**Kick-off: VTOL flying wing surveillance drone**

Survey and security crews work from clearings and yards with no runway. They need more range than a hovering drone gives. We will build them a flying wing that takes off and lands vertically.

**Use**
- Payload: 0.4 kg, up to 120 mm high, on a round plate up to 80 mm across. Existing sensor heads have four M3 screws on a 40 mm square. They need 12 V at 1 A, a control lead and a video path.
- The pilot also needs a forward view that doesn't depend on the payload.
- Cruise at 18 m/s, with 0.6 hours aloft.
- Crews already charge six-cell 22.2 V packs. Hover may draw 1,050 W.
- Peak lift of at least 1.6 times take-off weight.

**Limits**
- Take-off mass up to 6.5 kg.
- Span up to 2.2 m and length up to 1.2 m.
- It comes apart with hand tools into pieces under 1.5 m, for an estate car.

**Loads and surroundings**
- 4 g in flight, and landings at 1 m/s with sideways drift.
- It is painted dark navy, stands in full sun and meets light rain.

**Safety**
- On the ground, a person beside the aircraft must be able to stop every propeller without help from the autopilot.
- In the air, the aircraft must stay steerable with its motors dead.

**Business**
We expect 120 a year. This is a mid-priced professional tool: cost matters, but not ahead of endurance. We are a small builder of light unmanned aircraft. We do no composite laminating, and this volume will not pay for hard moulds.

# The design

**What the brief turns into**

I size for 5.9 kg at take-off, which is 58 N. Hover then needs 14.5 N from each of four rotors. In cruise, 0.75 m² of wing at 18 m/s (198 Pa) needs a lift coefficient of 0.39. At 4 g each wing outside the body carries 83 N, centred 360 mm out along its spar. A drifting landing puts 400 N on the front leg and 240 N on a rear one.

**Lifting and cruising with separate drives**

1. *Fixed lift rotors and a pusher.* A plain multirotor drawing 1,050 W would empty a 178 Wh pack in 10 minutes, so a wing must carry the cruise. Tilting the front rotors would save the pusher drive, about 0.2 kg, but would put two moving joints in the hover load path. I accept the 0.2 kg.

2. *Rotor places.* The rotors stand 560 mm apart across and 700 mm lengthwise, with their middle at the balance point, 440 mm behind the nose. The front 265 mm propellers pass about 29 mm ahead of the leading edge, and the rear ones reach about 8 mm under the trailing edge. A 330 mm propeller would use less power but would put 40 mm of each rear blade's path under the wing.

3. *Lift motors.* Each gives 26 N at 0.42 N m. Hover takes 14.5/26 of that, 0.23 N m, against 0.28 rated. Neighbouring rotors turn opposite ways, so their torques cancel.

4. *No tail.* A reflexed, washed-out section trims the wing with level elevons at 18 m/s. Upturned winglets give directional stability.

**Carrying a swept wing through the body**

5. *A bent joiner.* The spars sweep 31°. A straight tube across the body would leave the wing through its leading edge about 230 mm outside the root. Instead, one bent 6061-T6 tube, 19.05 × 1.5 mm, takes both spars. At a spar's inner end it sees 83 N × 0.487 m = 40 N m. Over 324 mm³ that is 125 MPa, even if the shell carries nothing. It has no hole in its wall.

6. *Spars.* The main spar is a 16 × 14 mm carbon tube. At the joiner's mouth, 83 N × 0.37 m over 166 mm³ gives 185 MPa. An outer ply of glass and the joiner's anodising keep carbon off bare aluminium. The rear spar enters an oval sleeve, so it bears only up and down. One M4 bolt from below locks each wing.

7. *Booms.* Each 20 × 18 mm carbon tube hangs in two milled clamps under the wing. At full thrust the front clamp holds 67 N, because both clamps lie behind the rotors' middle. The boom then sees about 53 MPa beside its lead slot. A drifting landing loads it more: 240 N × 141 mm over 270 mm³ = 125 MPa at the rear clamp. A printed blade ties the clamps to both spars.

**A shell without laminating**

8. *Formed ASA.* Six skins are formed from 1 and 0.8 mm sheet and glued over laser-cut ASA ribs. Printed wings would need many joints to fit the printer. Formed skins need only simple forms and a trimming cutter. Two stringers split the inner wing's upper skin into 55 mm strips against buckling.

9. *Sun.* ASA grows far more than carbon. The shell is fixed to the spars only at the root and the boom's hardpoint, and the outer ribs slide. From the hardpoint to the tip, 710 mm × 95 × 10⁻⁶ × 40 K = 2.7 mm. In the cold the shell shrinks by as much, so the winglet leaves 4 mm beyond the spar's end.

**Steering when the motors are dead**

10. *Elevons.* Each is 475 mm long and about 59 mm deep. At 25 m/s, 383 Pa × 0.028 m² × 0.059 m × 0.3 = 0.19 N m. The servo gives 0.35 N m rated and 1.0 peak through arms of 17 and 22 mm. The middle hinge lug locates the elevon, and the outer two leave it 1.5 mm to grow.

11. *Stop plug.* A red ring under the right winglet pulls it out, about 540 mm from the nearest propeller disc. A button on the wing root would be only 200 mm from one, which puts a hand among running propellers. A button at the tip would tip the aircraft over its legs when pressed. The plug leaves straight outboard at 10 N. At 219 mm above the floor that makes 2.2 N m, against 58 N × 81 mm = 4.7 N m from the weight. Pulling it opens the power board's switch to all five motors. The servo supply branches off ahead of that switch, so steering remains. The autopilot has no hold on the switch: if it hung after landing, such a hold would leave the stop dead. The plug closes two contacts, either of which alone keeps the switch shut in flight, and the autopilot takes off only if it has seen both open, then closed, since the pack was plugged in. Their four wires pass through the right wing plug. Its mouth of 28 × 10 mm has room for them: six power poles take 13.5 × 9 mm, and seven signal poles in two rows 10 × 5 mm.

**Legs, payload and heat**

12. *Three legs.* Each is an 8 mm carbon rod on a rubber foot. With the load taken at the rod's lower end, the front rod sees 179 N sideways × 88 mm over 50 mm³ = 313 MPa; the squeezed sole below it adds about an eighth. Its foot gives 358 N ÷ 40 N/mm = 9 mm. The rear sockets are bonded and pinned to the booms against 107 N × 117 mm = 12.5 N m, taken the same way.

13. *Payload well.* The mounting face is 136 mm above the floor. A 120 mm payload keeps 7 mm in that landing.

14. *Current and cooling.* Four lift motors at 29 A and the pusher at 34 A make 150 A, which is the pack's fuse. In hover the lift controller sheds an estimated 21 W. At 2 K/W under its own belly fan, that is 42 K.

15. *Leads.* The lift motors' leads run inside the booms, then through one plug at the boom and one at the wing root. Seating the boom or the wing mates them. Two silicone hoses join the airspeed probe to its sensor.

**Making, at 120 a year**

- *Formed and trimmed ASA:* two body skins and four wing skins, open enough to leave their forms.
- *Laser-cut ASA:* bulkheads, keels, ribs, webs and stringers, most of them slotted or tenoned where they meet. The hinge lugs are reamed.
- *Powder-printed PA12:* hatches, winglets, elevons, sockets, root fittings and hardpoints. Closed shapes need openings for the powder. Each elevon is printed in two halves to fit the machine.
- *6061-T6:* milled motor mounts and boom clamps, bent joiner, turned spinner.
- *5052 sheet:* firewall, horns, propeller washers and camera bracket.
- *Laser-cut plywood:* equipment trays. *FR4:* power board. *Others:* laser-cut acrylic window and rubber grip pad, threaded stainless pushrods.
- *Bought:* carbon tubes, motors, propellers, servos, pack, controllers, radios, camera and connectors.

**Assembly and service**

1. Join bulkheads, keels, joiner and root fittings, and glue them into the lower skin with the payload mount.
2. Glue the hatch frames under the upper skin and close the body.
3. Fit the front leg. Bring the pusher on its firewall up through the tail's vent and screw it on from aft, then fit the loaded trays through the hatches.
4. Thread hardpoint, root block and ribs on the spars. Add webs, skins, winglet and elevon.
5. Fit servos, clamp on the booms and set the rear legs.
6. Slide on the wings and bolt them from below.
7. Strap in the pack, check the balance, test without propellers, then pull the stop plug, fit them and the hatches, and put the plug back.

The front hatch is held by magnets, so a pack change needs no tool. The stop plug is pulled before it and put back last. The rear hatch has two screws. The equipment tray comes out once its plugs are pulled and six screws are out, two of them the battery socket's.

**Check against the brief**

- *Payload:* size (80 mm in an 87.6 mm well), screws, control lead and video path met; at 4 g its 0.4 kg loads the four screws with 16 N. The supply is to be tested, for it is tight: transmitter, camera and fan take 13.5 W, so a 1 A payload brings the 12 V converter to 2.1 of its 2.2 A.
- *Forward view:* not met yet. A fixed nose camera gives it, but shares the payload's converter, whose 2.2 A can hardly blow the payload's 1.5 A fuse. A shorted payload may so darken the view. It needs a converter of its own, which would settle its supply too.
- *18 m/s:* to be tested. The lift coefficient is moderate.
- *0.6 hours:* to be tested. With a fifth of the pack kept back and two minutes of hover, cruise may average only about 190 W.
- *22.2 V:* met, by a six-cell pack.
- *1,050 W hover:* not met yet by estimate, and to be tested. The shafts need 4 × 0.23 N m × 927 rad/s = 853 W and the electronics with payload about 30 W, so the drives must reach 84 %. My estimate of 47 A for them makes 1,073 W in all, a miss. Mass must come off, or the motors lose less.
- *Lift reserve:* 104/58 = 1.8 by calculation, against 1.6. Thrust is to be measured.
- *Mass:* 5.9 kg by estimate, against 6.5 kg, to be weighed. My 4.6 kg budget for the aircraft without payload is overrun, at about 5.5 kg; the skins and printed parts must be lightened, or the budget raised.
- *Size:* met, at about 2.0 m span (limit 2.2 m) and 1.05 m over the turning front propellers (limit 1.2 m).
- *Transport:* met. A wing with its boom and propellers measures about 1.3 m at most, against 1.5 m.
- *4 g:* to be tested. Joiner and spar hold by calculation (125 MPa against 240 at yield, 185 against some 500 for carbon tube), but the glued shell needs a load test.
- *Landing:* to be tested. Rods and booms are calculated, but sockets, boom clamps and feet need drop tests.
- *Sun and rain:* to be tested. Hatches are sealed and the belly drains, but the cooling inlets are open, so the circuit boards behind them must be coated.
- *Stop and steering:* the circuit provides both, the stop by the pull-out plug without the autopilot, and the steering by the servos' own supply. Both are to be tested, on the ground and in a glide. Only the battery plug isolates everything. A shorted lift controller may still take the steering, if the pack's 150 A fuse blows before the board's 120 A one. Their ratings must lie further apart, or the servos and autopilot need their own pack.
- *Cost:* not costed; that is due before release.

Four weak spots remain. Near 12.5 m/s I estimate 10 to 11° of the elevons' 20° goes to trim, which leaves little for roll. So the autopilot is set to hold a motorless glide at 18 m/s, where the elevons stand level, and to keep the lift rotors on in slower flight. The elevon hinge is glued in, so it can't be replaced as a spare; for that, its lugs must be screwed on. Full lift and full pusher together would use the whole fuse rating, with the electronics on top, and a blown fuse would take the steering too. So the autopilot is set to cut back the pusher at 145 A in all. Beside 116 A of lift and 4 A of electronics that leaves it 25 of its 34 A, which may lengthen the transition; even this must last only seconds. If the stop plug comes out in flight, all five motors stop, and in hover the aircraft falls. At 4 g the plug's own weight pulls with under 0.2 N of the 10 N that it takes, but its grip is to be tested under vibration.

The glide speed, the pusher's limit and the take-off check of the stop plug's contacts are settings, due before the first flight.

design.py (build123d, millimetres) builds the pieces and their assembly, and ends with product, the parts list, where each made piece names the folder of its shop programs. Its other words: bodies: what moves as one, the first standing still; joins: how the copies of a body hold; joints: a tree, each at 0 in the pose drawn; flexible: thin and springy; loops: pins that close a linkage; cables: drawn only; order: each copy with the way it comes from, and how far; show: about six seconds of the product at work; in_place: wound, tied or threaded where it sits; yearly: how many are made in a year; spec: the ratings, loads, sizes and flows of such a product; drives: what moves each axis; tools: tool points with their payload; balances: it walks, flies, swims or balances. Part 1 of 4:

FILE: design.py
"""VTOL flying wing: four lift rotors on two booms, a pusher and two elevons.

x points to the left wing tip, y aft from the nose, z up from the datum, which lies STANCE above the floor.
"""
import functools
import math
from bisect import bisect
from collections import namedtuple

from build123d import *


# ---------------------------------------------------------------- outer shape
# x; leading edge y, z; trailing edge y, z; thickness; camber; share of the chord aft of which it is reflexed; hump of the deck; fullness of the tail; cant
SECTIONS = [
    (0, -11, 95, 858, 91, 124, -3, 0.68, 11, 195, 0),
    (20, -1, 95, 848, 91, 121, -3, 0.68, 11, 135, 0),
    (40, 31, 95, 821, 91, 113, -2, 0.68, 10, 25, 0),
    (60, 79, 95, 790, 91, 103, -1, 0.68, 7, 0, 0),
    (80, 124, 95, 756, 90, 90, 2, 0.68, 2, 0, 0),
    (105, 161, 95, 712, 90, 76, 4, 0.68, 0, 0, 0),
    (140, 190, 97, 671, 90, 63, 7, 0.68, 0, 0, 0),
    (185, 221, 99, 652, 90, 55, 9, 0.68, 0, 0, 0),
    (235, 255, 101, 649, 91, 49, 9, 0.68, 0, 0, 0),
    (280, 286, 103, 657, 93, 45, 8, 0.65, 0, 0, 0),
    (340, 327, 105, 681, 96, 42, 7, 0.58, 0, 0, 0),
    (400, 368, 107, 713, 99.5, 40, 6, 0.52, 0, 0, 0),
    (460, 409, 109, 746, 103, 38.5, 5.5, 0.5, 0, 0, 0),
    (640, 533, 115.5, 845, 113, 34, 5, 0.5, 0, 0, 0),
    (820, 657, 122, 944, 123, 29.5, 4.5, 0.5, 0, 0, 0),
    (880, 698, 124.5, 975, 126.5, 28, 4, 0.5, 0, 0, 0),
    (916, 719, 132.5, 985, 134.5, 26, 3.5, 0.5, 0, 0, 18),
    (948, 737, 152, 987, 153, 22, 3, 0.5, 0, 0, 40),
    (976, 774, 179, 989, 179, 17, 2, 0.5, 0, 0, 52),
    (993, 838, 201, 995, 200, 11, 1, 0.5, 0, 0, 58),
    (999, 893, 211, 1001, 210, 7, 0.5, 0.5, 0, 0, 60),
    (1001, 945, 215, 1003, 214, 3, 0, 0.5, 0, 0, 60),
]  # reflex and wash-out trim the wing with level elevons at 18 m/s
ROOT_X, WINGLET_X, TAIL_Y = 185, 880, 842
TRAILING_EDGE = 1.7  # two skins thick
BODY_WALL, WING_WALL = 0.9, 0.75
FULL_NOSE = 7  # the thin sections' noses rise more steeply, for a trimmed edge stands upright
BOND = 0.1  # glue line between a skin and what it covers
PLY, FRAME, WEB, RIB = 3, 2, 1.5, 1  # plywood trays; bulkheads and keels, and ribs and webs, of ASA sheet, which grows with the skins; printed ribs
FIT = 0.3  # play of a printed seat, on the diameter
SEAM = 0.4  # gap round covers
NOSE_LAP, NOSE_STRIP_T, NOSE_STRIP_JOINTS = 9, 1.1, (405, 645)  # the strip on which both skins are glued behind the leading edge

# ---------------------------------------------------------------- body
HATCH = [(0, 37), (22, 42), (39, 63), (52, 90), (68, 126), (87, 165), (99, 207), (104, 280), (106, 430), (101, 545), (82, 628), (56, 690), (30, 714), (0, 720)]
FRONT_HATCH, REAR_HATCH = (30, 332), (346, 730)
HATCH_WALL, HATCH_SEAM, HATCH_CORNER, RIB_INSET, WAIST = 1, 1, 3, 8, 92  # the seam takes up the printer's 0.3 %; all that belongs to the hatches lies above the waist
LEDGE, LEDGE_LAP, LEDGE_T = 7, 7, 1  # a hatch's frame reaches under the hatch, and under the skin
SEAL_INSET, SEAL_W, SEAL_T, SEAL_GAP = 2, 4, 2, 1.4  # foam tape, squeezed 30 %
TONGUE_W, TONGUE_REACH, TONGUE_T, REAR_TONGUE_X = 16, 3.5, 1.3, 45  # they hook under the ledge at each hatch's front edge
WELL_Y, WELL, WELL_DEPTH, TAB = (300, 605), (26, 26), 14, (7, 20)  # on the right, a well beside each hatch lets a fingertip under its tab
NOSE_Z, WINDOW_D, WINDOW_T, RIM_D = 95, 35, 2, 40.4
PROBE_X, PROBE_Z, PROBE_Y, PROBE_D, PROBE_LENGTH = 107, 70, 8, 5.5, 210
PROBE_SLOT, PROBE_FLANGE, PROBE_SLEEVE = (204, 72, 12), 2.5, 11  # the slot's middle, length and width

# ---------------------------------------------------------------- frame of the body
NOSE_FORMER_Y, FRONT_BULKHEAD_Y, MIDDLE_BULKHEAD_Y, REAR_BULKHEAD_Y, TAIL_FORMER_Y = 78, 276, 345, 575, 668
KEEL_X, KEEL_Y, KEEL_HALVING = 47, (145, 520), 50
BLOCK, TRAY_BLOCK_H, TENON, SHEET_PLAY = 10, 5.5, 8, 0.1  # the play is that on each side of a tenon or a halving
Magnet = namedtuple("Magnet", "d h")
HATCH_MAGNET, COVER_MAGNET = Magnet(8, 4), Magnet(6, 3)  # two pairs hold the front hatch's rear edge with 30 N, against 19 N of suction and seal
HATCH_MAGNET_AT, HATCH_SCREW_AT, HATCH_BOSS = (89, 300), (73, 610), 5  # the rear hatch is screwed, which keeps all magnets 250 from the compass
JOINER_D, JOINER_WALL, JOINER_R, JOINER_END = 19.05, 1.5, 130, -10
JOINER_BORE, JOINER_DEPTH = 16.2, 122  # both straight legs are drilled out for the spars
SLEEVE_WALL, SPAR_BOX_X, SPAR_BOX_Z, SPAR_BOX_TENONS, SADDLE_END, SILL_Z = 1.5, 45, 86, (30, 92), -130, 112
BATTERY_SOCKET, SOCKET_EARS, EAR_T = (0, 284, 124), (20, 306), 3
STOP_AT, STOP_D, STOP_LENGTH, STOP_FLANGE, STOP_BOSS = (-951, 790, 134), 9, 14, 1.5, (13, 29)  # under the right winglet, 540 from the nearest disc; pulled straight outboard, the plug doesn't tip the aircraft
VENT_Y, TAIL_VENT_W = 112, 59  # the cooling air enters where the belly faces forward, and leaves under the pusher motor
DRAIN_Y, DRAIN_D = (268, 308, 356), 8  # at the belly's lowest place, and behind two bulkheads
FAN_Y, FAN_Z, FAN, FAN_SCREWS, FAN_INLET = 451, 43, (30, 10), 24, 34  # it draws air through the belly, and blows up into the lift controller's fins
PAYLOAD_Y, PAYLOAD_SCREWS, PAYLOAD_Z, PAYLOAD_WELL, PAYLOAD_BOSS = 525, (40, 40), 51, 90, 8  # four M3 in a flat well, 136 above the floor, for a gimbal or a mapping camera up to 120 high
PAYLOAD_SOCKET_AT, PAYLOAD_SOCKET_D, PAYLOAD_SOCKET_LENGTH, PAYLOAD_SOCKET_BOSS = (-35, 483, 45), 12, 16, 17  # beside the well, where a finger reaches it
STANCE = 85  # the pusher's blades clear the floor by 44, and up to 16 degrees nose-up on squeezed soles
LEG_D, LEG_BORE, FOOT_D, SOLE = 8, 8.2, 16, 20  # the soles give 9 in a landing at 1 m/s
FRONT_LEG_Y, FRONT_SOCKET_D, FRONT_SOCKET_Z, LEG_CUP = 289, 16, (23, 44), 14  # its rod passes the belly's socket, and ends in a cup under the spar joiner
REAR_LEG_Y, REAR_LEG_TOP, REAR_SOCKET_D, REAR_SOCKET_Z, LEG_COLLAR = 731, 40, (14, 22), 4, 26  # one on each boom, in a socket that widens toward its collar
LEG_PIN_LENGTH, LEG_PIN_HOLE, LEG_PIN_BOSS = 30, 3.1, 9  # a pin through the collar and a drilled hole in the boom clocks the leg, and bears the 13 N m of a drifting landing even without the glue
LEG_SCREW_AT, LEG_SCREW_LENGTH = (11, 7), 6  # a set screw holds each rod, so that a broken one comes out; its seat lies ahead of the rod's axis, and under its end

# ---------------------------------------------------------------- wing, in axes along its main spar
SPAR_ROOT, SPAR_SWEEP, SPAR_RISE = (ROOT_X, 379, 104), 31, 1.6
SPAR_D, SPAR_START, SPAR_LENGTH, SPAR_END_ROOM = 16, -127, 950, 4
LOCK_AT, LOCK_TONGUE, LOCK_SHELF = (43, 103, -19), (12, 8), 3  # one M4 bolt from below clamps the wing's tongue on a shelf in the body
LOCK_SLOT, LOCK_WELL, LOCK_LENGTH = (7, 5.2), 12.5, 12  # the slot leaves the bolt 1.5 each way along the spar, and 0.6 across
ROOT_PLATE = [(357, 90), (470, 88), (488, 81), (514, 82), (514, 98), (470, 114), (357, 118)]  # y and z of the printed plates behind the root ribs
REAR_SPAR_D, REAR_SPAR_Y, REAR_SPAR_Z, REAR_SPAR_START, REAR_SPAR_LENGTH = 10, 81, -9, 28, 460
NOSE_RIB, INNER_RIB, MIDDLE_RIB, SERVO_RIB, OUTER_RIB, SHEAR_WEB = 150, 250, 480, 600, 720, (130, 800, -12)  # the web's start, end and rear face
STRINGERS, STRINGER_H = ((44, 33), (98, 67)), 6  # rear face and start; they part the upper skin into strips of 55, which don't buckle at 4 g
HARDPOINT_Y, PYLON_D, PYLON_WEB, PYLON_H = (408, 598), 8, 3, 40
BLADE_Y, BLADE_W = (340, 598), 10  # the blade between boom and wing
BLADE_RIB, BLADE_RIBS = 1.4, ((422, 450), (520, 590))  # its walls go on up round both spars, and the leads pass between
PLUG_AT, PLUG_W, PLUG_H, PLUG_LENGTH = (13, 40, -3), 30, 12, 19
PLUG_FLOAT, LATCH, LATCH_AT = 0.5, (8, 4, 1.2), 10  # the socket floats on two latches, so that only the spars bear the wing
PLUG_GAP, PLUG_BACK = 1, 23  # with the root ribs together, the plug's shoulder stands clear of the socket
WINGLET_PIN, WINGLET_WALL = (70, -4, 5), 0.9  # the pin: aft of the spar, above it, diameter
OVAL, OVAL_LENGTH, OVAL_WIDTH = (241, 410), 60, 24
ELEVON_START, ELEVON_LENGTH, ELEVON_AFT, ELEVON_TRAVEL, ELEVON_GAP = 380, 475, 106, 20, 2  # hinge line
ELEVON_JOINT = 220  # bonded, to bring the halves within the printer's room
HINGE_D, HINGE_BORE, HINGE_SUNK, HINGE_WEB, KNUCKLE_R = 2, 2.05, 2.5, 2.6, 2.15
LUG, LUG_TENON, LUG_FLOAT = 5, (-7.5, -4.5), 1.5  # the middle lug locates the elevon, which is free to grow at the two others
HORN_AT, HORN_R, HORN_T, HORN_FOOT = 200, 22, 1.5, (7, 22, -3)  # along the hinge; the foot's front, back and top
SERVO_AHEAD, SERVO_ARM, SERVO_SIZE, SERVO_LUGS, SERVO_LUG_AT, SERVO_LUG_T = 62, 17, (30, 35.5, 10), 37, -20, 1.5
SERVO_COVER, SERVO_COVER_AT, SERVO_COVER_SCREWS, SERVO_COVER_SEAT, COVER_PAD, COVER_WALL = (54, 60), -18, (44, 50), -7.5, 4.5, 1.2
BEARER_T, BEARER_Z, ARM_SLOT = 2.5, 7.5, (22, 5)
PUSHROD_D, PUSHROD_THREAD, CLEVIS_REACH, CLEVIS_LENGTH, LINK_HOLE, LINK_PIN = 2, 12, 13, 20, 1.6, 1.57  # half a turn of a clevis trims the elevon by 0.5 degrees

# ---------------------------------------------------------------- booms and drives
BOOM_X, BOOM_Z, BOOM_D, BOOM_BORE = 280, 52, 20, 20.1
ROTOR_Y = (90, 790)
PARKED = (3, -3, 1, 3)
CLAMP_Y, CLAMP_SCREWS, CLAMP_WIDTH, CLAMP_EAR, CLAMP_RING, CLAMP_GAP = (474, 590), 34, 10, 5, 2.5, 1
LEAD_Y, LEAD_SLOT, LEAD_PITCH = 501, (8, 30), 12  # where the motor leads leave the boom, by a six-pole connector
BOOM_PLUG_Z, BOOM_PLUG_H, BOOM_PLUG_NOSE = 72, 12, 6  # the boom plugs in as it is lifted onto its pylons
MOUNT_DROP, MOUNT_D, MOUNT_T, SOCKET_D, SOCKET_START, SOCKET_END, BOOM_STOP, MOUNT_PIN = 8, 38, 4.5, 23, 21.5, 45, 26, 36
MOUNT_LEAD_HOLE, MOUNT_SHAFT_HOLE, MOUNT_FLOOR, COUNTERBORE, LEAD_IN, PIN_D = 15, 10, 3, 6.5, 0.5, 3
# outrunners: diameter, thickness of the base, length of the stator, seat of the propeller, bearing (bore, outside, width)
Outrunner = namedtuple("Outrunner", "d base stack seat bearing")
LIFT_MOTOR, PUSHER_MOTOR = Outrunner(40, 3.5, 13, 24.5, (4, 9, 4)), Outrunner(35, 4.5, 24, 58, (5, 11, 5))
MOTOR_PCD = 25  # lift motor's base: four M3 on a 25 circle
HUB_D, HUB_T, HUB_SCREWS, WASHER_D, WASHER_T = 19, 6, 12, 19, 1.5  # propeller hub: two M3, 12 apart
# radius, chord, blade angle, thickness
LIFT_BLADE = [(5, 12, 2, 4.4), (18, 16, 13, 3.6), (31, 25, 21, 3), (45, 31, 20, 2.8), (62, 29, 16, 2.4), (80, 25, 13, 2), (98, 20, 11, 1.7), (114, 14, 9, 1.4), (126, 9, 8, 1.1), (132.5, 4, 8, 0.8)]
PUSHER_BLADE = [(5, 12, 22, 6), (19, 14, 35, 5), (33, 20, 37, 4), (48, 26, 30, 3.4), (64, 27, 24, 2.9), (81, 25, 19, 2.4), (98, 21, 16, 2), (113, 16, 14, 1.6), (125, 10, 13, 1.2), (132, 4, 12, 0.8)]
PUSHER_Z, FIREWALL_Y, FIREWALL_T, FIREWALL, FRAME_T = 91, 798, 2, (57, 30), 7
FIREWALL_SCREWS = [(i * x, y) for i in (1, -1) for x, y in ((21, -3), (24, 7))]  # y points down: a driver reaches them through the tail's opening and its vent
PUSHER_BASE, PUSHER_HUB_T, PUSHER_SHAFT, PUSHER_VENT, PUSHER_VENT_D = (25, 19), 11, 6, 9, 8  # motor base: M3 at 19 x 25
SPINNER_D, SPINNER_LENGTH, SPINNER_SHOULDER, SPINNER_TIP, SPINNER_THREAD, SPINNER_HOLE = 21, 34, 12, 5, 13, 17
SPINNER_CHAMFER, TOMMY_AT, TOMMY_D = 0.5, 23, 3

# ---------------------------------------------------------------- equipment
TRAY_Z = 60
DECK_Z = TRAY_Z + PLY
BATTERY, BATTERY_Y, GRIP_T, GRIP_LENGTH = (64, 165, 52), 190, 1, 116
STRAP_Y, STRAP_W, STRAP_T = (145, 235), 20, 1.2
CAMERA_BACK, CAMERA_SIZE, CAMERA_SCREWS, BRACKET_T, BRACKET_R, BRACKET_W, BRACKET_FOOT = 68, 38, 28, 1.5, 2, 40, 26
FRONT_TRAY_SCREWS = [(14, NOSE_FORMER_Y + FRAME + BLOCK / 2), (KEEL_X + FRAME + BLOCK / 2, 262)]
REAR_TRAY_SCREWS = [(KEEL_X + FRAME + BLOCK / 2, y) for y in (364, 480)]
BOARD_Y, BOARD_SIZE, BOARD_HOLES, BOARD_CORNER, BOARD_T, SPACER = 393, (96, 76), (86, 66), 3, 1.6, 5
# on the board: the headers of autopilot, servos, video, payload, fan and stop plug
Header = namedtuple("Header", "x y poles angle")
SIGNAL_SOCKETS = [Header(-43, 19, 6, 90), Header(-43, 0, 2, 90), Header(-43, -19, 2, 90), Header(-14.5, -32.5, 2, 90), Header(-7, -32.5, 2, 90), Header(-13.5, 33, 4, 0)]
BATTERY_PADS, OUTLET_Y = [(12, -31), (31, -31)], 30
Outlet = namedtuple("Outlet", "x size pitch hole")
LIFT_OUTLET, PUSHER_OUTLET = Outlet(8, (23, 11.5, 20), 11.5, 6), Outlet(30, (15.5, 8.2, 16), 7.2, 4.5)  # XT120 and XT60, upright
QS8, MR60 = (28, 14, 26), (20, 8, 14)  # the plugs of the battery and of the motors
LIFT_CONTROLLER_Y, CONTROLLER_HOLES, PUSHER_CONTROLLER_Y = 457, 30.5, 526  # 30.5 square stack pattern
AUTOPILOT_Y, DAMPERS, STANDOFF = 515, (110, 38), 18
DAMPER_H, DAMPER_WAIST = 12, 6  # gel of 1.2 N/mm: the deck's 47 g swing at 50 Hz, and the rotors turn at 145 Hz in hover
SHELF_Y, SHELF_Z = (REAR_BULKHEAD_Y + TAIL_FORMER_Y + FRAME) / 2, 98
VIDEO_AT, AIRSPEED_AT, TELEMETRY_AT, RECEIVER_AT = (-55, 228), (54, 234), (-32, 544), (32, 550)
NIPPLE_D, NIPPLE_L, NIPPLE_PITCH, BARB_Y, BARB_Z, HOSE_D = 1.8, 6, 3.2, (4, 9), 7, 3  # pitot and static line
INSERT_D, INSERT_H, CLEAR_M2, CLEAR_M3, COUNTERSINK = 4, 5, 2.4, 3.4, 6.72

UP, DOWN, AFT, FORE = Vector(0, 0, 1), Vector(0, 0, -1), Vector(0, 1, 0), Vector(0, -1, 0)
LOW, HIGH = (Align.CENTER, Align.CENTER, Align.MIN), (Align.CENTER, Align.CENTER, Align.MAX)


# ================================================================ the faired surface
ROWS = [(-r[0], *r[1:]) for r in SECTIONS[3:0:-1]] + SECTIONS
STATIONS = [r[0] for r in ROWS if r[0] <= WINGLET_X]
for inner, outer in zip(ROWS[len(STATIONS) - 1:], ROWS[len(STATIONS):]):
    STATIONS.append(STATIONS[-1] + math.hypot(outer[0] - inner[0], outer[2] - inner[2], (outer[1] - inner[1]) / 4))


@functools.cache
def faired(station):
    """The section's sizes at a station, on a fair curve through the rows. Up to the winglet, the station is x."""
    def slope(i):
        a, b = max(i - 1, 0), min(i + 1, len(ROWS) - 1)
        if i in (a, b):
            return [(q - p) / (STATIONS[b] - STATIONS[a]) for p, q in zip(ROWS[a], ROWS[b])]
        h, g = STATIONS[i] - STATIONS[a], STATIONS[b] - STATIONS[i]
        return [((q - p) / h * g + (r - q) / g * h) / (h + g) * (p != q != r) for p, q, r in zip(ROWS[a], ROWS[i], ROWS[b])]

    k = min(bisect(STATIONS, abs(station)) - 1, len(ROWS) - 2)
    step = STATIONS[k + 1] - STATIONS[k]
    t = (abs(station) - STATIONS[k]) / step
    x, *rest = [(1 + 2 * t) * (1 - t) ** 2 * a + t * (1 - t) ** 2 * step * p + t * t * (3 - 2 * t) * b + t * t * (t - 1) * step * q
                for a, b, p, q in zip(ROWS[k], ROWS[k + 1], slope(k), slope(k + 1))]
    return (station if abs(station) <= WINGLET_X else x, *rest)


def half_thickness(t):
    """The NACA four-digit thickness form, for a thickness of 1."""
    return 5 * (0.2969 * t ** 0.5 - 0.126 * t - 0.3516 * t ** 2 + 0.2843 * t ** 3 - 0.1036 * t ** 4)


def aerofoil(row, turn):
    """A point of a section; turn runs from -pi (trailing edge, below) through 0 (leading edge) to pi."""
    x, y0, z0, y1, z1, thickness, camber, reflex, hump, tail, cant = row
    t = (1 - math.cos(turn)) / 2
    half = thickness * half_thickness(t) + TRAILING_EDGE / 2 * t + tail * t ** 20 * (1 - t) ** 0.5
    reflexed = camber * 11.5 * t * (1 - t) * (reflex - t)
    deck = hump * 46 * t ** 2 * (1 - t) ** 4 * (turn > 0)
    up = (z1 - z0) * t + reflexed + deck + math.copysign(half, turn)
    return Vector(x - up * math.sin(math.radians(cant)), y0 + (y1 - y0) * t, z0 + up * math.cos(math.radians(cant)))


def heights(x, y):
    """z of the lower and the upper surface at a place of the plan."""
    row = faired(x)
    turn = math.acos(max(-1, min(1, 1 - 2 * (y - row[1]) / (row[3] - row[1]))))
    return aerofoil(row, -turn).Z, aerofoil(row, turn).Z


def skin_point(x, turn, depth):
    """A point that lies depth under the surface, in the plane of its section."""
    spanwise = aerofoil(faired(x + 0.5), turn) - aerofoil(faired(x - 0.5), turn)
    normal = spanwise.cross(aerofoil(faired(x), turn + 0.002) - aerofoil(faired(x), turn - 0.002)).normalized()
    cant = math.radians(faired(x)[-1])
    outboard = Vector(math.cos(cant), 0, math.sin(cant))
    lean = normal.dot(outboard)
    return aerofoil(faired(x), turn) - (normal - outboard * lean) * (depth / (1 - lean ** 2))


def inner_heights(x, y, depth):
    """z of the floor and the ceiling inside a wall of that depth; the same, where the edge is too near for a frame."""
    here, beside, behind = heights(x, y), heights(x + 0.05, y), heights(x, y + 0.05)
    slopes = [math.hypot(b - a, c - a) / 0.05 for a, b, c in zip(here, beside, behind)]
    return (0, 0) if max(slopes) > 1.3 else tuple(z + way * depth * math.hypot(1, slope) for z, way, slope in zip(here, (1, -1), slopes))


def curve(points):
    return Edge.make_spline(points, parameters=list(range(len(points))))


def closed_section(points):
    return Wire([curve(points), Edge.make_line(points[-1], points[0])])


def outer_section(row):
    return closed_section([aerofoil(row, math.pi * k / 18) for k in range(-18, 19)])


def room_end(x, depth, height, inside, outside):
    """The turn, between two others, at which the room inside a wall of that depth has that height."""
    for _ in range(14):
        turn = (inside + outside) / 2
        inside, outside = (turn, outside) if skin_point(x, turn, depth).Z - skin_point(x, -turn, depth).Z > height else (inside, turn)
    return turn


@functools.cache
def inner_points(x, depth, height):
    """The room inside a wall of that depth, from the trailing edge below to the one above. It ends where it has that height."""
    last = room_end(x, depth, height, 2, math.pi - 0.12)
    return [skin_point(x, last * k / 18, depth) for k in range(-18, 19)]


def lofted(stations, depth):
    return Solid.make_loft([closed_section(inner_points(x, depth, 1)) if depth else outer_section(faired(x)) for x in stations])


BODY_STATIONS = sorted({i * x for i in (1, -1) for x in (0, 6, 13, 20, 27, 35, 43, 51, 60, 70, 80, 92, 105, 117, 129, 140, 153, 165, 175, 182, ROOT_X)})
WING_STATIONS = [ROOT_X, 190, 200, 215, 235, 255, 280, 310, 340, 370, *range(400, 801, 40), 830, 855, 872, WINGLET_X]


@functools.cache
def body_skin(depth=0):
    return lofted(BODY_STATIONS, depth)


@functools.cache
def wing_skin(depth=0):
    return lofted(WING_STATIONS, depth)


def skin_lining(x, side, wall):
    """The inside of the upper (1) or lower (-1) skin from its leading edge aft, and the middle of the trailing edge."""
    return inner_points(x, wall, 0.2)[18::side], Vector(x, *faired(x)[3:5])


def half_skin(stations, side, wall):
    """The upper or lower skin; the two meet along the leading and trailing edges."""
    sections = []
    for x in stations:
        outer, (inner, tail) = [aerofoil(faired(x), side * math.pi * k / 18) for k in range(19)], skin_lining(x, side, wall)
        nose = UP * side * max(abs((outer[1] - outer[0]).Z), FULL_NOSE)
        outside = Edge.make_spline(outer, [nose, (outer[-1] - outer[-2]) / 5], parameters=list(range(19)), scale=False)
        sections.append(Wire([outside, Edge.make_line(outer[-1], tail), Edge.make_line(tail, inner[-1]), curve(inner[::-1]), Edge.make_line(inner[0], outer[0])]))
    return Solid.make_loft(sections)


def along_nose(start, end):
    """Axes on the leading edge, their x from one station to another."""
    a, b = (aerofoil(faired(x), 0) for x in (start, end))
    return Plane(a, x_dir=b - a, z_dir=(b - a).cross(AFT))


def nose_strip(span, stations, wall, ruled=False):
    """A channel that lies a glue line behind the seam of the leading edge, and laps both skins."""
    def lap(x, side, depth):
        lining = curve(skin_lining(x, side, depth)[0])
        return [lining.position_at(NOSE_LAP * k / 4 / lining.length) for k in range(5)]

    sections, (start, end) = [], span
    for x in (start, *(x for x in stations if start + 5 < x < end - 5), end):
        (above, below), (over, beneath) = ([lap(x, side, wall + BOND + depth) for side in (1, -1)] for depth in (0, NOSE_STRIP_T))
        sections.append(Wire([curve(above[::-1]), curve(below), Edge.make_line(below[-1], beneath[-1]), curve(beneath[::-1]), curve(over), Edge.make_line(over[-1], above[-1])]))
    with BuildPart() as strip:
        add(Solid.make_loft(sections, ruled))
    return strip.part


def winglet_skin():
    return lofted([WINGLET_X + (STATIONS[-1] - WINGLET_X) * (1 - math.cos(math.pi * k / 18)) / 2 for k in range(19)], 0)


def winglet_room():
    """The room inside the winglet's even wall, up to where it is too thin to be hollow."""
    sections = []
    for k in range(16):
        x = WINGLET_X + (STATIONS[-2] - 4 - WINGLET_X) * (1 - math.cos(math.pi * k / 15)) / 2
        first, last = (room_end(x, WINGLET_WALL, 1, 1.3, edge) for edge in (0.06, math.pi - 0.12))
        above, below = ([skin_point(x, way * (first + (last - first) * j / 18), WINGLET_WALL) for j in range(19)] for way in (1, -1))
        sections.append(Wire([curve(above), Edge.make_line(above[-1], below[-1]), curve(below[::-1]), Edge.make_line(below[0], above[0])]))
    return Solid.make_loft(sections)


# ================================================================ axes
def spot(x, y, z, way=UP):
    """Axes at a point, their z pointing that way."""
    return Plane((x, y, z), x_dir=(1, 0, 0), z_dir=way)


def on(plane, x=0, y=0, z=0):
    """The same axes, shifted along themselves."""
    return Plane(plane.from_local_coords((x, y, z)), x_dir=plane.x_dir, z_dir=plane.z_dir)


def along(plane, x=0, y=0, z=0):
    """Axes at a point of a plane, their z along its x and their y along its z: a rib's or a tube's."""
    return Plane(plane.from_local_coords((x, y, z)), x_dir=plane.y_dir, z_dir=plane.x_dir)


def under(plane):
    return Plane(plane.origin, x_dir=plane.x_dir, z_dir=-plane.z_dir)


def flipped(v):
    return Vector(-v.X, v.Y, v.Z)


def right(plane):
    """The axes that stand to the right wing as these do to the left."""
    return Plane(flipped(plane.origin), x_dir=-flipped(plane.x_dir), z_dir=flipped(plane.z_dir))


def both(*planes):
    return [*planes, *(right(p) for p in planes)]


def upright(x, y, heading):
    """The plane of a frame that stands over a point of the floor: its x is the heading, its y is z."""
    return Plane((x, y, 0), x_dir=heading, z_dir=Vector(heading).cross(UP))


def twins(plane, thickness):
    """Where a flat piece stands in the left wing, and turned over in the right."""
    return [plane, Plane(flipped(plane.offset(thickness).origin), x_dir=flipped(plane.x_dir), z_dir=-flipped(plane.z_dir))]


def across(y):
    return upright(0, y + FRAME, (1, 0, 0))


def chordwise(x):
    """The upright plane at x; its own x is y, counted from the main spar."""
    return upright(x, SPAR_ROOT[1] + (x - ROOT_X) * math.tan(math.radians(SPAR_SWEEP)), AFT)


def rib_plane(station):
    return upright(*tuple(PLAN.from_local_coords((station, 0, 0)))[:2], PLAN.y_dir)


def web_plane(aft):
    return upright(*tuple(PLAN.from_local_coords((0, aft, 0)))[:2], PLAN.x_dir)


def hatch_edge(y):
    (x0, y0), (x1, y1) = next((a, b) for a, b in zip(HATCH, HATCH[1:]) if b[1] > y)
    return x0 + (x1 - x0) * (y - y0) / (y1 - y0)


def shoulder(y):
    """Where the frame at y steps down under a hatch's ledge: its half width, and the height of its sill."""
    x = math.ceil(max(hatch_edge(y), hatch_edge(y + FRAME))) + LEDGE_LAP + 3
    return x, math.floor(heights(x, y)[1]) - 4


def corners(size):
    return [(i * size[0] / 2, j * size[1] / 2) for i in (1, -1) for j in (-1, 1)]


def on_deck(x, y):
    """Axes on the upper skin, their z square to it and pointing out."""
    here, beside, behind = (Vector(u, v, heights(u, v)[1]) for u, v in ((x, y), (x + 0.1, y), (x, y + 0.1)))
    return Plane(here, x_dir=beside - here, z_dir=(beside - here).cross(behind - here))


def hinge_point(x):
    p = WING.from_local_coords((x, ELEVON_AFT, 0))
    return Vector(p.X, p.Y, heights(p.X, p.Y)[1] - HINGE_SUNK)


WING = Plane(Pos(SPAR_ROOT) * Rot(Z=SPAR_SWEEP) * Rot(Y=-SPAR_RISE))
PLAN = Plane(Pos(*SPAR_ROOT[:2]) * Rot(Z=SPAR_SWEEP))  # the same, laid on the floor
HINGE_WAY = (hinge_point(ELEVON_START + ELEVON_LENGTH) - hinge_point(ELEVON_START)).normalized()
HINGE = Plane(hinge_point(ELEVON_START), x_dir=HINGE_WAY, z_dir=HINGE_WAY.cross(WING.y_dir))
LUGS_AT = (0, ELEVON_JOINT + FIT, ELEVON_LENGTH - LUG)
BAY = [round(PLAN.to_local_coords(HINGE.from_local_coords((x, 0, 0))).X, 1) for x in (-ELEVON_GAP, ELEVON_LENGTH + ELEVON_GAP)]
BAY_FRONT = ELEVON_AFT - HINGE_WEB
BODY_RIB, WING_ROOT_RIB, TIP_RIB = (chordwise(x) for x in (ROOT_X - WEB, ROOT_X, WINGLET_X - WEB))
KEEL = upright(KEEL_X, 0, AFT)
APEX = -ROOT_X / WING.x_dir.X  # where the two main spars' lines meet
JOINER = Plane(on(WING, APEX).origin, x_dir=(1, 0, 0), z_dir=WING.x_dir.cross(flipped(WING.x_dir)))
JOINER_SWEEP = WING.x_dir.get_angle(JOINER.x_dir)
MAIN_SPAR = Plane(WING.origin, x_dir=JOINER.z_dir.cross(WING.x_dir), z_dir=WING.x_dir)
REAR_SPAR, PIN = along(WING, 0, REAR_SPAR_Y, REAR_SPAR_Z), along(WING, 0, *WINGLET_PIN[:2])
SERVO = Plane(HINGE.from_local_coords((HORN_AT, -SERVO_AHEAD, SERVO_ARM - HORN_R)), x_dir=-HINGE.y_dir, z_dir=HINGE.z_dir)
HORN = Plane(HINGE.from_local_coords((HORN_AT, 0, 0)), x_dir=HINGE.x_dir, z_dir=HINGE.z_dir)
PUSHROD = on(SERVO, -SERVO_AHEAD / 2, 0, -SERVO_ARM)
BEARERS = [along(HINGE, HORN_AT, i * (SERVO_LUGS / 2 + 2) - SERVO_AHEAD, SERVO_ARM - HORN_R + BEARER_Z) for i in (-1, 1)]
SERVO_SCREWS = [under(on(SERVO, i * SERVO_LUGS / 2, SERVO_LUG_AT, 0)) for i in (1, -1)]
COVER_SCREWS = [under(on(SERVO, x, y + SERVO_COVER_AT, SERVO_COVER_SEAT)) for x, y in corners(SERVO_COVER_SCREWS)]
WING_PLUG = along(WING, *PLUG_AT)
WINGLET = Plane(Pos(WINGLET_X, *faired(WINGLET_X)[1:3]) * Rot(Y=-35))
OVAL_SEAT = spot(*OVAL, round(heights(*OVAL)[1]) - 7)
OVAL_MAGNETS = [on(OVAL_SEAT, 0, j * (OVAL_LENGTH / 2 - 8)) for j in (-1, 1)]
CLAMPS = [spot(BOOM_X, y, BOOM_Z) for y in CLAMP_Y]
CLAMP_HALF = CLAMP_GAP / 2 + CLAMP_EAR
PYLONS = [under(on(c, i * CLAMP_SCREWS / 2, 0, CLAMP_HALF)) for c in CLAMPS for i in (-1, 1)]
BOOM_PLUG = spot(BOOM_X, LEAD_Y, BOOM_PLUG_Z)
LOCK = on(WING, *LOCK_AT)  # on the tongue's underside
PUSHER = spot(0, FIREWALL_Y, PUSHER_Z, AFT)
FIREWALL_SEATS = [on(PUSHER, x, y, -FIREWALL_T) for x, y in FIREWALL_SCREWS]
# a tray block's tenon points along its -y
FRONT_POSTS, REAR_POSTS = (both(*(Plane((x, y, TRAY_Z), x_dir=FORE if x > KEEL_X else (1, 0, 0), z_dir=UP) for x, y in screws)) for screws in (FRONT_TRAY_SCREWS, REAR_TRAY_SCREWS))
HATCH_PADS = both(spot(*HATCH_MAGNET_AT, round(heights(*HATCH_MAGNET_AT)[1]) - 8))
HATCH_SEATS = both(on_deck(*HATCH_SCREW_AT).offset(-HATCH_BOSS))
SOCKET_SEATS = both(spot(*SOCKET_EARS, BATTERY_SOCKET[2] - QS8[1] / 2))
PAYLOAD = spot(0, PAYLOAD_Y, PAYLOAD_Z)
PAYLOAD_SEATS = [under(on(PAYLOAD, x, y)) for x, y in corners(PAYLOAD_SCREWS)]
PAYLOAD_SOCKET = spot(*PAYLOAD_SOCKET_AT)
FAN_SEAT = spot(0, FAN_Y, FAN_Z)
FAN_SCREW_SEATS = [under(on(FAN_SEAT, x, y, -2.5)) for x, y in corners((FAN_SCREWS,) * 2)[::3]]
FRONT_LEG = spot(0, FRONT_LEG_Y, 0)
LEG_TOPS = [FRONT_LEG.offset(SPAR_BOX_Z), *both(spot(BOOM_X, REAR_LEG_Y, REAR_LEG_TOP))]
LEG_SCREW_SEATS = [spot(p.origin.X, p.origin.Y - LEG_SCREW_AT[0], p.origin.Z - LEG_SCREW_AT[1], FORE) for p in LEG_TOPS]
NOSE, PROBE = spot(0, 0, NOSE_Z, FORE), spot(PROBE_X, PROBE_Y, PROBE_Z, AFT)
STOP = Plane(STOP_AT, x_dir=AFT, z_dir=(1, 0, 0))  # on the face of the winglet's boss, z pointing inboard


# ================================================================ features that several pieces share
def own_axes(shape, plane):
    """A piece that is cut from the airframe, about its own axes."""
    with BuildPart() as piece:
        add(plane.location.inverse() * shape)
    return piece.part


def mirrored(shape):
    with BuildPart() as piece:
        add(shape)
        mirror(about=Plane.YZ, mode=Mode.REPLACE)
    return piece.part


def bore(plane, d, depth, lead=0.4):
    """A hole that goes down from the plane, with its lead-in."""
    with BuildPart() as hole:
        with BuildSketch(Plane.XZ):
            Polygon((0, 0), (0, -depth), (d / 2, -depth), (d / 2, -lead), (d / 2 + lead, 0), align=None)
        revolve(axis=Axis.Z)
    return plane.location * hole.part


def post(plane, d, start, end):
    return Solid.make_cylinder(d / 2, end - start, plane.offset(start))


def block(plane, xs, ys, zs):
    return Solid.make_box(xs[1] - xs[0], ys[1] - ys[0], zs[1] - zs[0], on(plane, xs[0], ys[0], zs[0]))


def insert_hole(plane):
    """For a heat-set insert M3, with room for the screw's tip."""
    return bore(plane, INSERT_D, INSERT_H + 1.5, 0.3)


def leg_screw_hole(plane):
    """For the insert of a leg's set screw, and on to the rod."""
    return [bore(plane, INSERT_D, INSERT_H, 0.3), post(plane, CLEAR_M3, -LEG_SCREW_AT[0], 0)]


def magnet_seat(plane, magnet):
    return bore(plane, magnet.d + 0.2, magnet.h, 0.3)


def window(plane, start, end, margin):
    """A lightening hole in an upright plane, round at both ends, that keeps a margin to the skins."""
    ends = []
    for edge, way in ((start, 1), (end, -1)):
        r = 0
        for _ in range(4):
            p = plane.from_local_coords((edge + way * r, 0, 0))
            low, high = heights(p.X, p.Y)
            r = min((high - low) / 2 - margin, (end - start) / 2 - 1)
        ends.append((Vector(edge + way * r, plane.to_local_coords(Vector(p.X, p.Y, (low + high) / 2)).Y), r))
    (a, ra), (b, rb) = ends
    way = (b - a).normalized()
    lean = math.degrees(math.acos(max(-0.7, min(0.7, (ra - rb) / (b - a).length))))
    above, below = way.rotate(Axis.Z, lean), way.rotate(Axis.Z, -lean)
    with BuildSketch() as hole:
        with BuildLine():
            ThreePointArc(a + above * ra, a - way * ra, a + below * ra)
            Line(a + below * ra, b + below * rb)
            ThreePointArc(b + below * rb, b + way * rb, b + above * rb)
            Line(b + above * rb, a + above * ra)
        make_face()
    return hole.sketch


def rib(plane, start, end, windows, margin=4.5):
    """A printed rib between two offsets of an upright plane, before the skin trims it."""
    with BuildPart() as plate:
        with BuildSketch(plane.offset(start)):
            Rectangle(900, 400)
            for limits in windows:
                add(window(plane, *limits, margin), mode=Mode.SUBTRACT)
        extrude(amount=end - start)
    return plate.part


def headroom(plane, thickness, u, wall):
    """z of the floor and the ceiling for an upright plate that is glued between the skins, at a place along it."""
    lows, highs = zip(*(inner_heights(p.X, p.Y, wall + BOND) for p in (plane.from_local_coords((u, 0, z)) for z in (0, thickness))))
    return max(lows), min(highs)


def between_skins(plane, thickness, start, end, wall, depth=0):
    """The outline of such a plate, or of a strip of that depth under the upper skin. It stops short where the room is under 5 high."""
    def room(u):
        low, high = headroom(plane, thickness, u, wall)
        return high - depth if depth else low, high

    while room(start)[1] - room(start)[0] < 5:
        start += 1
    while room(end)[1] - room(end)[0] < 5:
        end -= 1
    places = [start + (end - start) * (1 - math.cos(math.pi * k / 36)) / 2 for k in range(37)]
    below, above = ([(u, z[side]) for u, z in zip(places, map(room, places))] for side in (0, 1))
    with BuildSketch() as outline:
        with BuildLine():
            Spline(*below)
            Line(below[-1], above[-1])
            Spline(*above)
            Line(above[0], below[0])
        make_face()
    return outline.sketch


def crossing(plane, thickness, axis, width):
    """Where something of that width passes a plate along the z of axis: the middle of its hole, and the hole's width."""
    way, start = plane.to_local_coords(plane.origin + axis.z_dir), plane.to_local_coords(axis.origin)
    middle = start + way * ((thickness / 2 - start.Z) / way.Z)
    return (middle.X, middle.Y), (width + FIT + 1.4 * thickness * abs(way.X)) / math.hypot(way.Y, way.Z)


def frame_plate(plane, thickness, limits, wall, windows=(), margin=6, tubes=(), notches=(), tenons=()):
    """A rib, web or bulkhead. tubes: axis and diameter of what passes; notches and tenons: left, right, bottom and top."""
    with BuildPart() as plate:
        with BuildSketch():
            add(between_skins(plane, thickness, *limits, wall))
            for left, right_side, bottom, top in tenons:
                with Locations((left, bottom)):
                    Rectangle(right_side - left, top - bottom, align=Align.MIN)
            for start, end in windows:
                add(window(plane, start, end, margin), mode=Mode.SUBTRACT)
            for axis, d in tubes:
                middle, width = crossing(plane, thickness, axis, d)
                with Locations(middle):
                    if width < d + 2 * FIT:
                        Circle((d + FIT) / 2, mode=Mode.SUBTRACT)
                    else:
                        Ellipse(width / 2, (d + FIT) / 2, mode=Mode.SUBTRACT)
            for left, right_side, bottom, top, *radius in notches:
                with Locations(((left + right_side) / 2, (bottom + top) / 2)):
                    if radius:
                        RectangleRounded(right_side - left, top - bottom, *radius, mode=Mode.SUBTRACT)
                    else:
                        Rectangle(right_side - left, top - bottom, mode=Mode.SUBTRACT)
        extrude(amount=thickness)
    return plate.part


def mortise(left, right_side, bottom, top):
    return left - SHEET_PLAY, right_side + SHEET_PLAY, bottom - SHEET_PLAY, top + SHEET_PLAY


def spar_bores():
    return [post(MAIN_SPAR, SPAR_D + FIT, SPAR_START, SPAR_START + SPAR_LENGTH + SPAR_END_ROOM), post(REAR_SPAR, REAR_SPAR_D + FIT, REAR_SPAR_START - 1, REAR_SPAR_START + REAR_SPAR_LENGTH)]


def prism(outline, bottom=0, top=200):
    """The upright room over an outline of the plan."""
    with BuildPart() as room:
        with BuildSketch(Plane.XY.offset(bottom)):
            add(outline)
        extrude(amount=top - bottom)
    return room.part


def slot(x, y, length, width):
    """A lengthwise slot in the plan."""
    with BuildSketch() as outline, Locations((x, y)):
        SlotOverall(length, width, rotation=90)
    return outline.sketch


def disc(x, y, d):
    with BuildSketch() as outline, Locations((x, y)):
        Circle(d / 2)
    return outline.sketch


def plug_outline(width, height):
    """A connector's section, keyed by two cut corners."""
    with BuildSketch() as outline:
        Rectangle(width, height)
        chamfer(outline.vertices().group_by(Axis.Y)[-1], height / 4)
    return outline.sketch


def plug_room(plane, width, height, start, end):
    with BuildPart() as room:
        with BuildSketch(plane.offset(start)):
            add(plug_outline(width, height))
        extrude(amount=end - start)
    return room.part


# ================================================================ body
def hatch_room(limits, grow, bottom=WAIST, arcs=0, rounded=False):
    """The upright room over a hatch, grown all round. Its edge is one spline, or that number of arcs."""
    ring = [Vector(x, y) for x, y in HATCH] + [Vector(-x, y) for x, y in HATCH[-2:0:-1]]
    edge = Edge.make_spline([p + (ring[(k + 1) % len(ring)] - ring[k - 1]).normalized().cross(UP) * grow for k, p in enumerate(ring)], periodic=True)
    with BuildPart() as room:
        with BuildSketch(Plane.XY.offset(bottom)) as plan:
            with BuildLine():
                add([Edge.make_three_point_arc(*(edge.position_at((k + j / 2) / arcs) for j in range(3))) for k in range(arcs)] or edge)
            make_face()
            with Locations((0, sum(limits) / 2)):
                Rectangle(300, limits[1] - limits[0] + 2 * grow, mode=Mode.INTERSECT)
            if rounded:
                fillet(plan.edges().filter_by(GeomType.LINE).vertices(), HATCH_CORNER + grow)
        extrude(amount=200 - bottom)
    return room.part


def body_plan():
    return block(Plane.XY, (-200, 200), (0, TAIL_Y), (0, 200))


def beside_hatch(y, size, grow=0, bottom=WAIST):
    """The upright room that reaches out from the hatch's right edge at y, by the first of size."""
    reach, width = size
    with BuildSketch() as outline, Locations((-hatch_edge(y) - (reach - LEDGE) / 2, y)):
        RectangleRounded(reach + LEDGE + 2 * grow, width + 2 * grow, 4 + grow)
    return prism(outline.sketch, bottom)


def layer(room, top, bottom, without=()):
    """What lies in an upright room between two depths under the body's surface."""
    with BuildPart() as part:
        add(room)
        for other in without:
            add(other, mode=Mode.SUBTRACT)
        if top is not None:
            add(body_skin(top), mode=Mode.INTERSECT)
        if bottom is not None:
            add(body_skin(bottom), mode=Mode.SUBTRACT)
    return part.part


def make_upper_body_skin():
    """The hatches lie flush in its openings. The tail is open round the pusher motor."""
    with BuildPart() as skin:
        add(half_skin(BODY_STATIONS, 1, BODY_WALL))
        add(body_plan(), mode=Mode.INTERSECT)
        add([hatch_room(limits, HATCH_SEAM, rounded=True) for limits in (FRONT_HATCH, REAR_HATCH)], mode=Mode.SUBTRACT)
        add([beside_hatch(y, WELL) for y in WELL_Y], mode=Mode.SUBTRACT)
    return skin.part


def probe_slot(grow):
    y, length, width = PROBE_SLOT
    return slot(PROBE_X, y, length + 2 * grow, width + 2 * grow)


def fan_outline(width, r):
    with BuildSketch() as outline, Locations((0, FAN_Y)):
        RectangleRounded(width, width, r)
    return outline.sketch


def payload_outlines(grow):
    """The well, and the socket's boss."""
    return [disc(0, PAYLOAD_Y, PAYLOAD_WELL + 2 * grow), disc(*PAYLOAD_SOCKET_AT[:2], PAYLOAD_SOCKET_BOSS + 2 * grow)]


def make_lower_body_skin():
    """Holes for the leg, the wing locks, the payload's mount, the probe, the cooling air and rain water; the pusher motor comes out by the vent in its tail."""
    with BuildPart() as skin:
        add(half_skin(BODY_STATIONS, -1, BODY_WALL))
        add(body_plan(), mode=Mode.INTERSECT)
        with BuildSketch():
            with Locations((0, FRONT_LEG_Y)):
                Circle((FRONT_SOCKET_D + SEAM) / 2)
            with Locations(*((p.origin.X, p.origin.Y) for p in both(LOCK))):
                Circle(LOCK_WELL / 2)
            add([*payload_outlines(SEAM / 2), fan_outline(FAN_INLET + SEAM, 4 + SEAM / 2)])
            with Locations(*((0, y) for y in DRAIN_Y)):
                Circle(DRAIN_D / 2)
            with Locations((0, VENT_Y)), GridLocations(14, 1, 3, 1):
                SlotOverall(40, 8, rotation=90)
            with Locations((0, FIREWALL_Y - FIREWALL_T)):
                RectangleRounded(TAIL_VENT_W, 60, 3.5, align=(Align.CENTER, Align.MIN))
            add(probe_slot(SEAM / 2))
        extrude(amount=NOSE_Z, mode=Mode.SUBTRACT)
    return skin.part


LEDGE_TOP = HATCH_WALL + SEAL_GAP
LEDGE_BOTTOM = LEDGE_TOP + LEDGE_T
FRAME_JOINT = REAR_HATCH[0] + LEDGE  # the front frame takes in the bridge, which brings the rear one within the printer's room

def hatch_frame(limits, well_y, openings, pads):
    """Glued under the skin round a hatch, and stepped down into a ledge for its seal. openings: the hatches that lie on it."""
    floor = round(heights(hatch_edge(well_y), well_y)[1]) - WELL_DEPTH
    with BuildPart() as plan:
        add([hatch_room(limits, LEDGE_LAP), beside_hatch(well_y, WELL, 4)])
        add([hatch_room(opening, -LEDGE, WAIST - 1) for opening in openings], mode=Mode.SUBTRACT)
    with BuildPart() as cup:
        add(beside_hatch(well_y, WELL, LEDGE_T + 0.2, floor - LEDGE_T))
        add(hatch_room(limits, -1, WAIST - 1), mode=Mode.SUBTRACT)
    around = [hatch_room(opening, HATCH_SEAM + LEDGE_T, WAIST - 1) for opening in openings]
    with BuildPart() as frame:
        add(layer(plan.part, HATCH_WALL, LEDGE_BOTTOM))
        add(layer(hatch_room(limits, 40), HATCH_WALL + LEDGE_T, None, around), mode=Mode.SUBTRACT)
        add(layer(cup.part, HATCH_WALL + LEDGE_T / 2, None))
        add(pads)
        for opening in openings:
            add(layer(hatch_room(opening, HATCH_SEAM, WAIST + 1), None, LEDGE_TOP), mode=Mode.SUBTRACT)
        add(layer(beside_hatch(well_y, WELL, 0, floor), None, None, [hatch_room(limits, 0.3)]), mode=Mode.SUBTRACT)
    return frame.part


def make_front_hatch_frame():
    d, (x, y) = HATCH_MAGNET.d + 3, HATCH_MAGNET_AT
    bottom, seat = -HATCH_MAGNET.h - 1.5, HATCH_PADS[0].origin.Z
    with BuildPart() as pads:
        add(layer(block(HATCH_PADS[0], (0, hatch_edge(y) - x - 3), (-d / 2, d / 2), (bottom, 30)), LEDGE_TOP + LEDGE_T / 2, None, [hatch_room(FRONT_HATCH, 0.5 - LEDGE, seat)]))
        add(post(HATCH_PADS[0], d, bottom, 0))
        add(magnet_seat(HATCH_PADS[0], HATCH_MAGNET), mode=Mode.SUBTRACT)
        mirror(about=Plane.YZ)
    return hatch_frame((FRONT_HATCH[0], FRAME_JOINT - LEDGE_LAP - BOND), WELL_Y[0], (FRONT_HATCH, REAR_HATCH), pads.part)


def make_rear_hatch_frame():
    seat, d, bottom = HATCH_SEATS[0], INSERT_D + 4, -INSERT_H - 2.5
    with BuildPart() as pads:
        add([post(seat, d, bottom, 0), block(seat, (0, 12), (-d / 2, d / 2), (bottom, 0)), block(seat, (9.5, 12), (-d / 2, d / 2), (0, HATCH_BOSS))])
        add(body_skin(LEDGE_TOP + LEDGE_T / 2), mode=Mode.INTERSECT)
        add(insert_hole(seat), mode=Mode.SUBTRACT)
        mirror(about=Plane.YZ)
    return hatch_frame((FRAME_JOINT + LEDGE_LAP, REAR_HATCH[1]), WELL_Y[1], (REAR_HATCH,), pads.part)


def hatch_seal(limits):
    """Foam tape on the ledge, as thick as it is before the hatch squeezes it."""
    return layer(hatch_room(limits, -SEAL_INSET, arcs=40), LEDGE_TOP - SEAL_T, LEDGE_TOP, [hatch_room(limits, -SEAL_INSET - SEAL_W, WAIST - 1, 40)])


def make_front_hatch_seal():
    return hatch_seal(FRONT_HATCH)


def make_rear_hatch_seal():
    return hatch_seal(REAR_HATCH)


def tongue(x, ledge_y):
    """A hook that reaches forward under the ledge, whose edge lies at ledge_y."""
    at = spot(x, ledge_y, WAIST)
    with BuildPart() as hook:
        add(layer(block(at, (-TONGUE_W / 2, TONGUE_W / 2), (-TONGUE_REACH, 4), (0, 100)), HATCH_WALL / 2, LEDGE_BOTTOM + BOND + TONGUE_T))
        add(layer(block(at, (-TONGUE_W, TONGUE_W), (-10, 2), (0, 100)), None, LEDGE_BOTTOM + BOND), mode=Mode.SUBTRACT)
    return hook.part


def hatch(limits, ribs, well_y, bosses, tongues):
    with BuildPart() as stiffening:
        add([block(Plane.XY, (-120, 120), (y, y + RIB), (WAIST, 190)) for y in ribs])
        add(block(Plane.XY, (-RIB / 2, RIB / 2), (ribs[0] - 40 * (ribs[0] - limits[0] > 50), ribs[-1] + 20), (WAIST, 190)))
        add(hatch_room(limits, -RIB_INSET, WAIST - 1), mode=Mode.INTERSECT)
        add(Pos(Z=-6) * body_skin(), mode=Mode.SUBTRACT)
        add(bosses)
    with BuildPart() as plan:
        add([hatch_room(limits, 0, rounded=True), beside_hatch(well_y, TAB)])
    with BuildPart() as lid:
        add(layer(plan.part, 0, None))
        add(layer(hatch_room(limits, 12, WAIST - 2), HATCH_WALL, None, [stiffening.part]), mode=Mode.SUBTRACT)
        add(tongues)
    return lid.part


def make_front_hatch():
    """Its tongue holds the front, and two magnets the rear."""
    with BuildPart() as lid:
        add(hatch(FRONT_HATCH, (130, 205, 280), WELL_Y[0], [post(p, HATCH_MAGNET.d + 2.6, 0, 30) for p in HATCH_PADS], [tongue(0, HATCH[0][1] + LEDGE)]))
        add([magnet_seat(under(p), HATCH_MAGNET) for p in HATCH_PADS], mode=Mode.SUBTRACT)
    return lid.part


def make_rear_hatch():
    """Two tongues hold the front, and two flush screws the rear."""
    with BuildPart() as lid:
        add(hatch(REAR_HATCH, (364, 430, 500, 570), WELL_Y[1], [post(p, 9, 0, 20) for p in HATCH_SEATS], [tongue(i * REAR_TONGUE_X, FRAME_JOINT) for i in (-1, 1)]))
        with Locations(*(p.offset(HATCH_BOSS) for p in HATCH_SEATS)):
            CounterSinkHole(CLEAR_M3 / 2, COUNTERSINK / 2, 2 * HATCH_BOSS, 90)
    return lid.part


BODY_STRIP = (27, ROOT_X - WEB - BOND)


def make_left_body_strip():
    """Notched for the probe's mount."""
    with BuildPart() as strip:
        add(nose_strip(BODY_STRIP, BODY_STATIONS, BODY_WALL))
        add(prism(probe_slot(4.5), 40, NOSE_Z - 3.5), mode=Mode.SUBTRACT)
    return own_axes(strip.part, along_nose(*BODY_STRIP))


def make_right_body_strip():
    return mirrored(own_axes(nose_strip(BODY_STRIP, BODY_STATIONS, BODY_WALL), along_nose(*BODY_STRIP)))


def make_nose_rim():
    """Glued between the skins. z points forward, 0 at the nose's face."""
    seat = WINDOW_D / 2 + FIT / 2
    with BuildPart() as rim:
        add(body_skin(BODY_WALL + BOND))
        add(block(NOSE, (-40, 40), (-40, 40), (-5, 0)), mode=Mode.INTERSECT)
        with BuildSketch(NOSE):
            Circle(RIM_D / 2)
        extrude(amount=1, taper=25)
        add([post(NOSE, 2 * seat, 0.5 - WINDOW_T, 2), post(NOSE, 2 * seat - 4, -6, 0)], mode=Mode.SUBTRACT)
    return own_axes(rim.part, NOSE)


def make_window():
    with BuildPart() as pane:
        Cylinder(WINDOW_D / 2, WINDOW_T, align=LOW)
    return pane.part


def make_probe_mount():
    """It closes the belly's slot from inside, and carries the probe in a sleeve, which is open behind it for the two hoses."""
    with BuildPart() as flange:
        add(prism(probe_slot(4), 40, NOSE_Z - 4))
        add(body_skin(BODY_WALL + BOND), mode=Mode.INTERSECT)
    with BuildPart() as mount:
        add(prism(probe_slot(0), 40, NOSE_Z - 5))
        add(body_skin(), mode=Mode.INTERSECT)
        add(flange.part)
        add(body_skin(PROBE_FLANGE), mode=Mode.SUBTRACT)
        add(post(PROBE, PROBE_SLEEVE, PROBE_LENGTH - 45, PROBE_LENGTH + 13))
        add([bore(under(PROBE.offset(PROBE_LENGTH - 45)), PROBE_D + FIT, 45, 0.3), block(PROBE, (-3.9, 3.9), (-10, HOSE_D / 2 + 0.2), (PROBE_LENGTH - 0.5, PROBE_LENGTH + 14))], mode=Mode.SUBTRACT)
    return own_axes(mount.part, PROBE)


# ================================================================ frame of the body
def root_tenon(y):
    """Bottom and top of the tenon by which the bulkhead at y stands in each root rib."""
    middle = round(sum(heights(ROOT_X, y)) / 2)
    return middle - TENON / 2, middle + TENON / 2


def block_notch(at):
    return mortise(at - TENON / 4, at + TENON / 4, TRAY_Z - TRAY_BLOCK_H + SHEET_PLAY, 200)


def bulkhead(y, bay, windows=(), notches=(), holes=()):
    """bay: half width and floor of the cut-out in its sill. windows and notches are those of its left half."""
    def paired(left_half):
        return [n for left, right_side, *rest in left_half for n in ((left, right_side, *rest), (-right_side, -left, *rest))]

    half, sill = shoulder(y)
    tenons = paired([(ROOT_X - WEB - 1, ROOT_X - 0.2, *root_tenon(y))]) if y in TENONED else ()
    notches = [(-half, half, sill, 200), (-bay[0], bay[0], bay[1], 200, 2), *paired(notches)]
    return frame_plate(across(y), FRAME, (WEB - ROOT_X, ROOT_X - WEB), BODY_WALL, paired(windows), 9, holes, notches, tenons)


TENONED = (FRONT_BULKHEAD_Y, MIDDLE_BULKHEAD_Y, REAR_BULKHEAD_Y)
KEEL_SLOT = mortise(KEEL_X, KEEL_X + FRAME, 0, KEEL_HALVING - SHEET_PLAY)
LEG_TENON = (-TENON / 4, TENON / 4, FRONT_SOCKET_Z[1] - TENON, FRONT_SOCKET_Z[1])
BOX_TENON = (SPAR_BOX_TENONS[0] - TENON, SPAR_BOX_TENONS[0] + TENON, SPAR_BOX_TENONS[1] - TENON / 4, SPAR_BOX_TENONS[1] + TENON / 4)


def make_nose_former():
    return bulkhead(NOSE_FORMER_Y, (28, TRAY_Z), (), [block_notch(FRONT_TRAY_SCREWS[0][0])])


def make_front_bulkhead():
    """A key reaches the front leg's set screw through it."""
    return bulkhead(FRONT_BULKHEAD_Y, (64, SILL_Z), [(118, 170)], [KEEL_SLOT, (11, 39, 46, 78, 8), (71, 110, 70, 119, 8), mortise(*LEG_TENON), mortise(*BOX_TENON)], [(LEG_SCREW_SEATS[0], 4.7)])


def make_middle_bulkhead():
    """It rides on the spar joiner."""
    (x, z), width = crossing(across(MIDDLE_BULKHEAD_Y), FRAME, MAIN_SPAR, JOINER_D)
    return bulkhead(MIDDLE_BULKHEAD_Y, (62, 92), (), [KEEL_SLOT, (5, 39, 46, 80, 8), (70, 100, 67, 118, 8), (159, 176, 86, 121, 8), (x - width / 2, x + width / 2, 0, z + (JOINER_D + FIT) / 2, 4)])


def make_rear_bulkhead():
    return bulkhead(REAR_BULKHEAD_Y, (60, SHELF_Z), [(104, 165)], [(-18, 18, 61, 89, 8), (27, 84, 74, 90, 6)])


def make_tail_former():
    return bulkhead(TAIL_FORMER_Y, (32, SHELF_Z), (), [(-34, 34, 72, 90, 8), (42, 78, 83, 94, 5)])


def make_keel():
    """One of two lengthwise stiffeners, halved into the bulkheads; the trays lie on them."""
    slots = [mortise(y, y + FRAME, KEEL_HALVING + SHEET_PLAY, 100) for y in (FRONT_BULKHEAD_Y, MIDDLE_BULKHEAD_Y)]
    blocks = [block_notch(y) for _, y in FRONT_TRAY_SCREWS[1:] + REAR_TRAY_SCREWS]
    windows = [(y, y + 24, 46, 54, 3.5) for y in (214, 288, 316)]
    return frame_plate(KEEL, FRAME, KEEL_Y, BODY_WALL, notches=[(0, TAIL_Y, TRAY_Z, 200), *slots, *blocks, *windows])
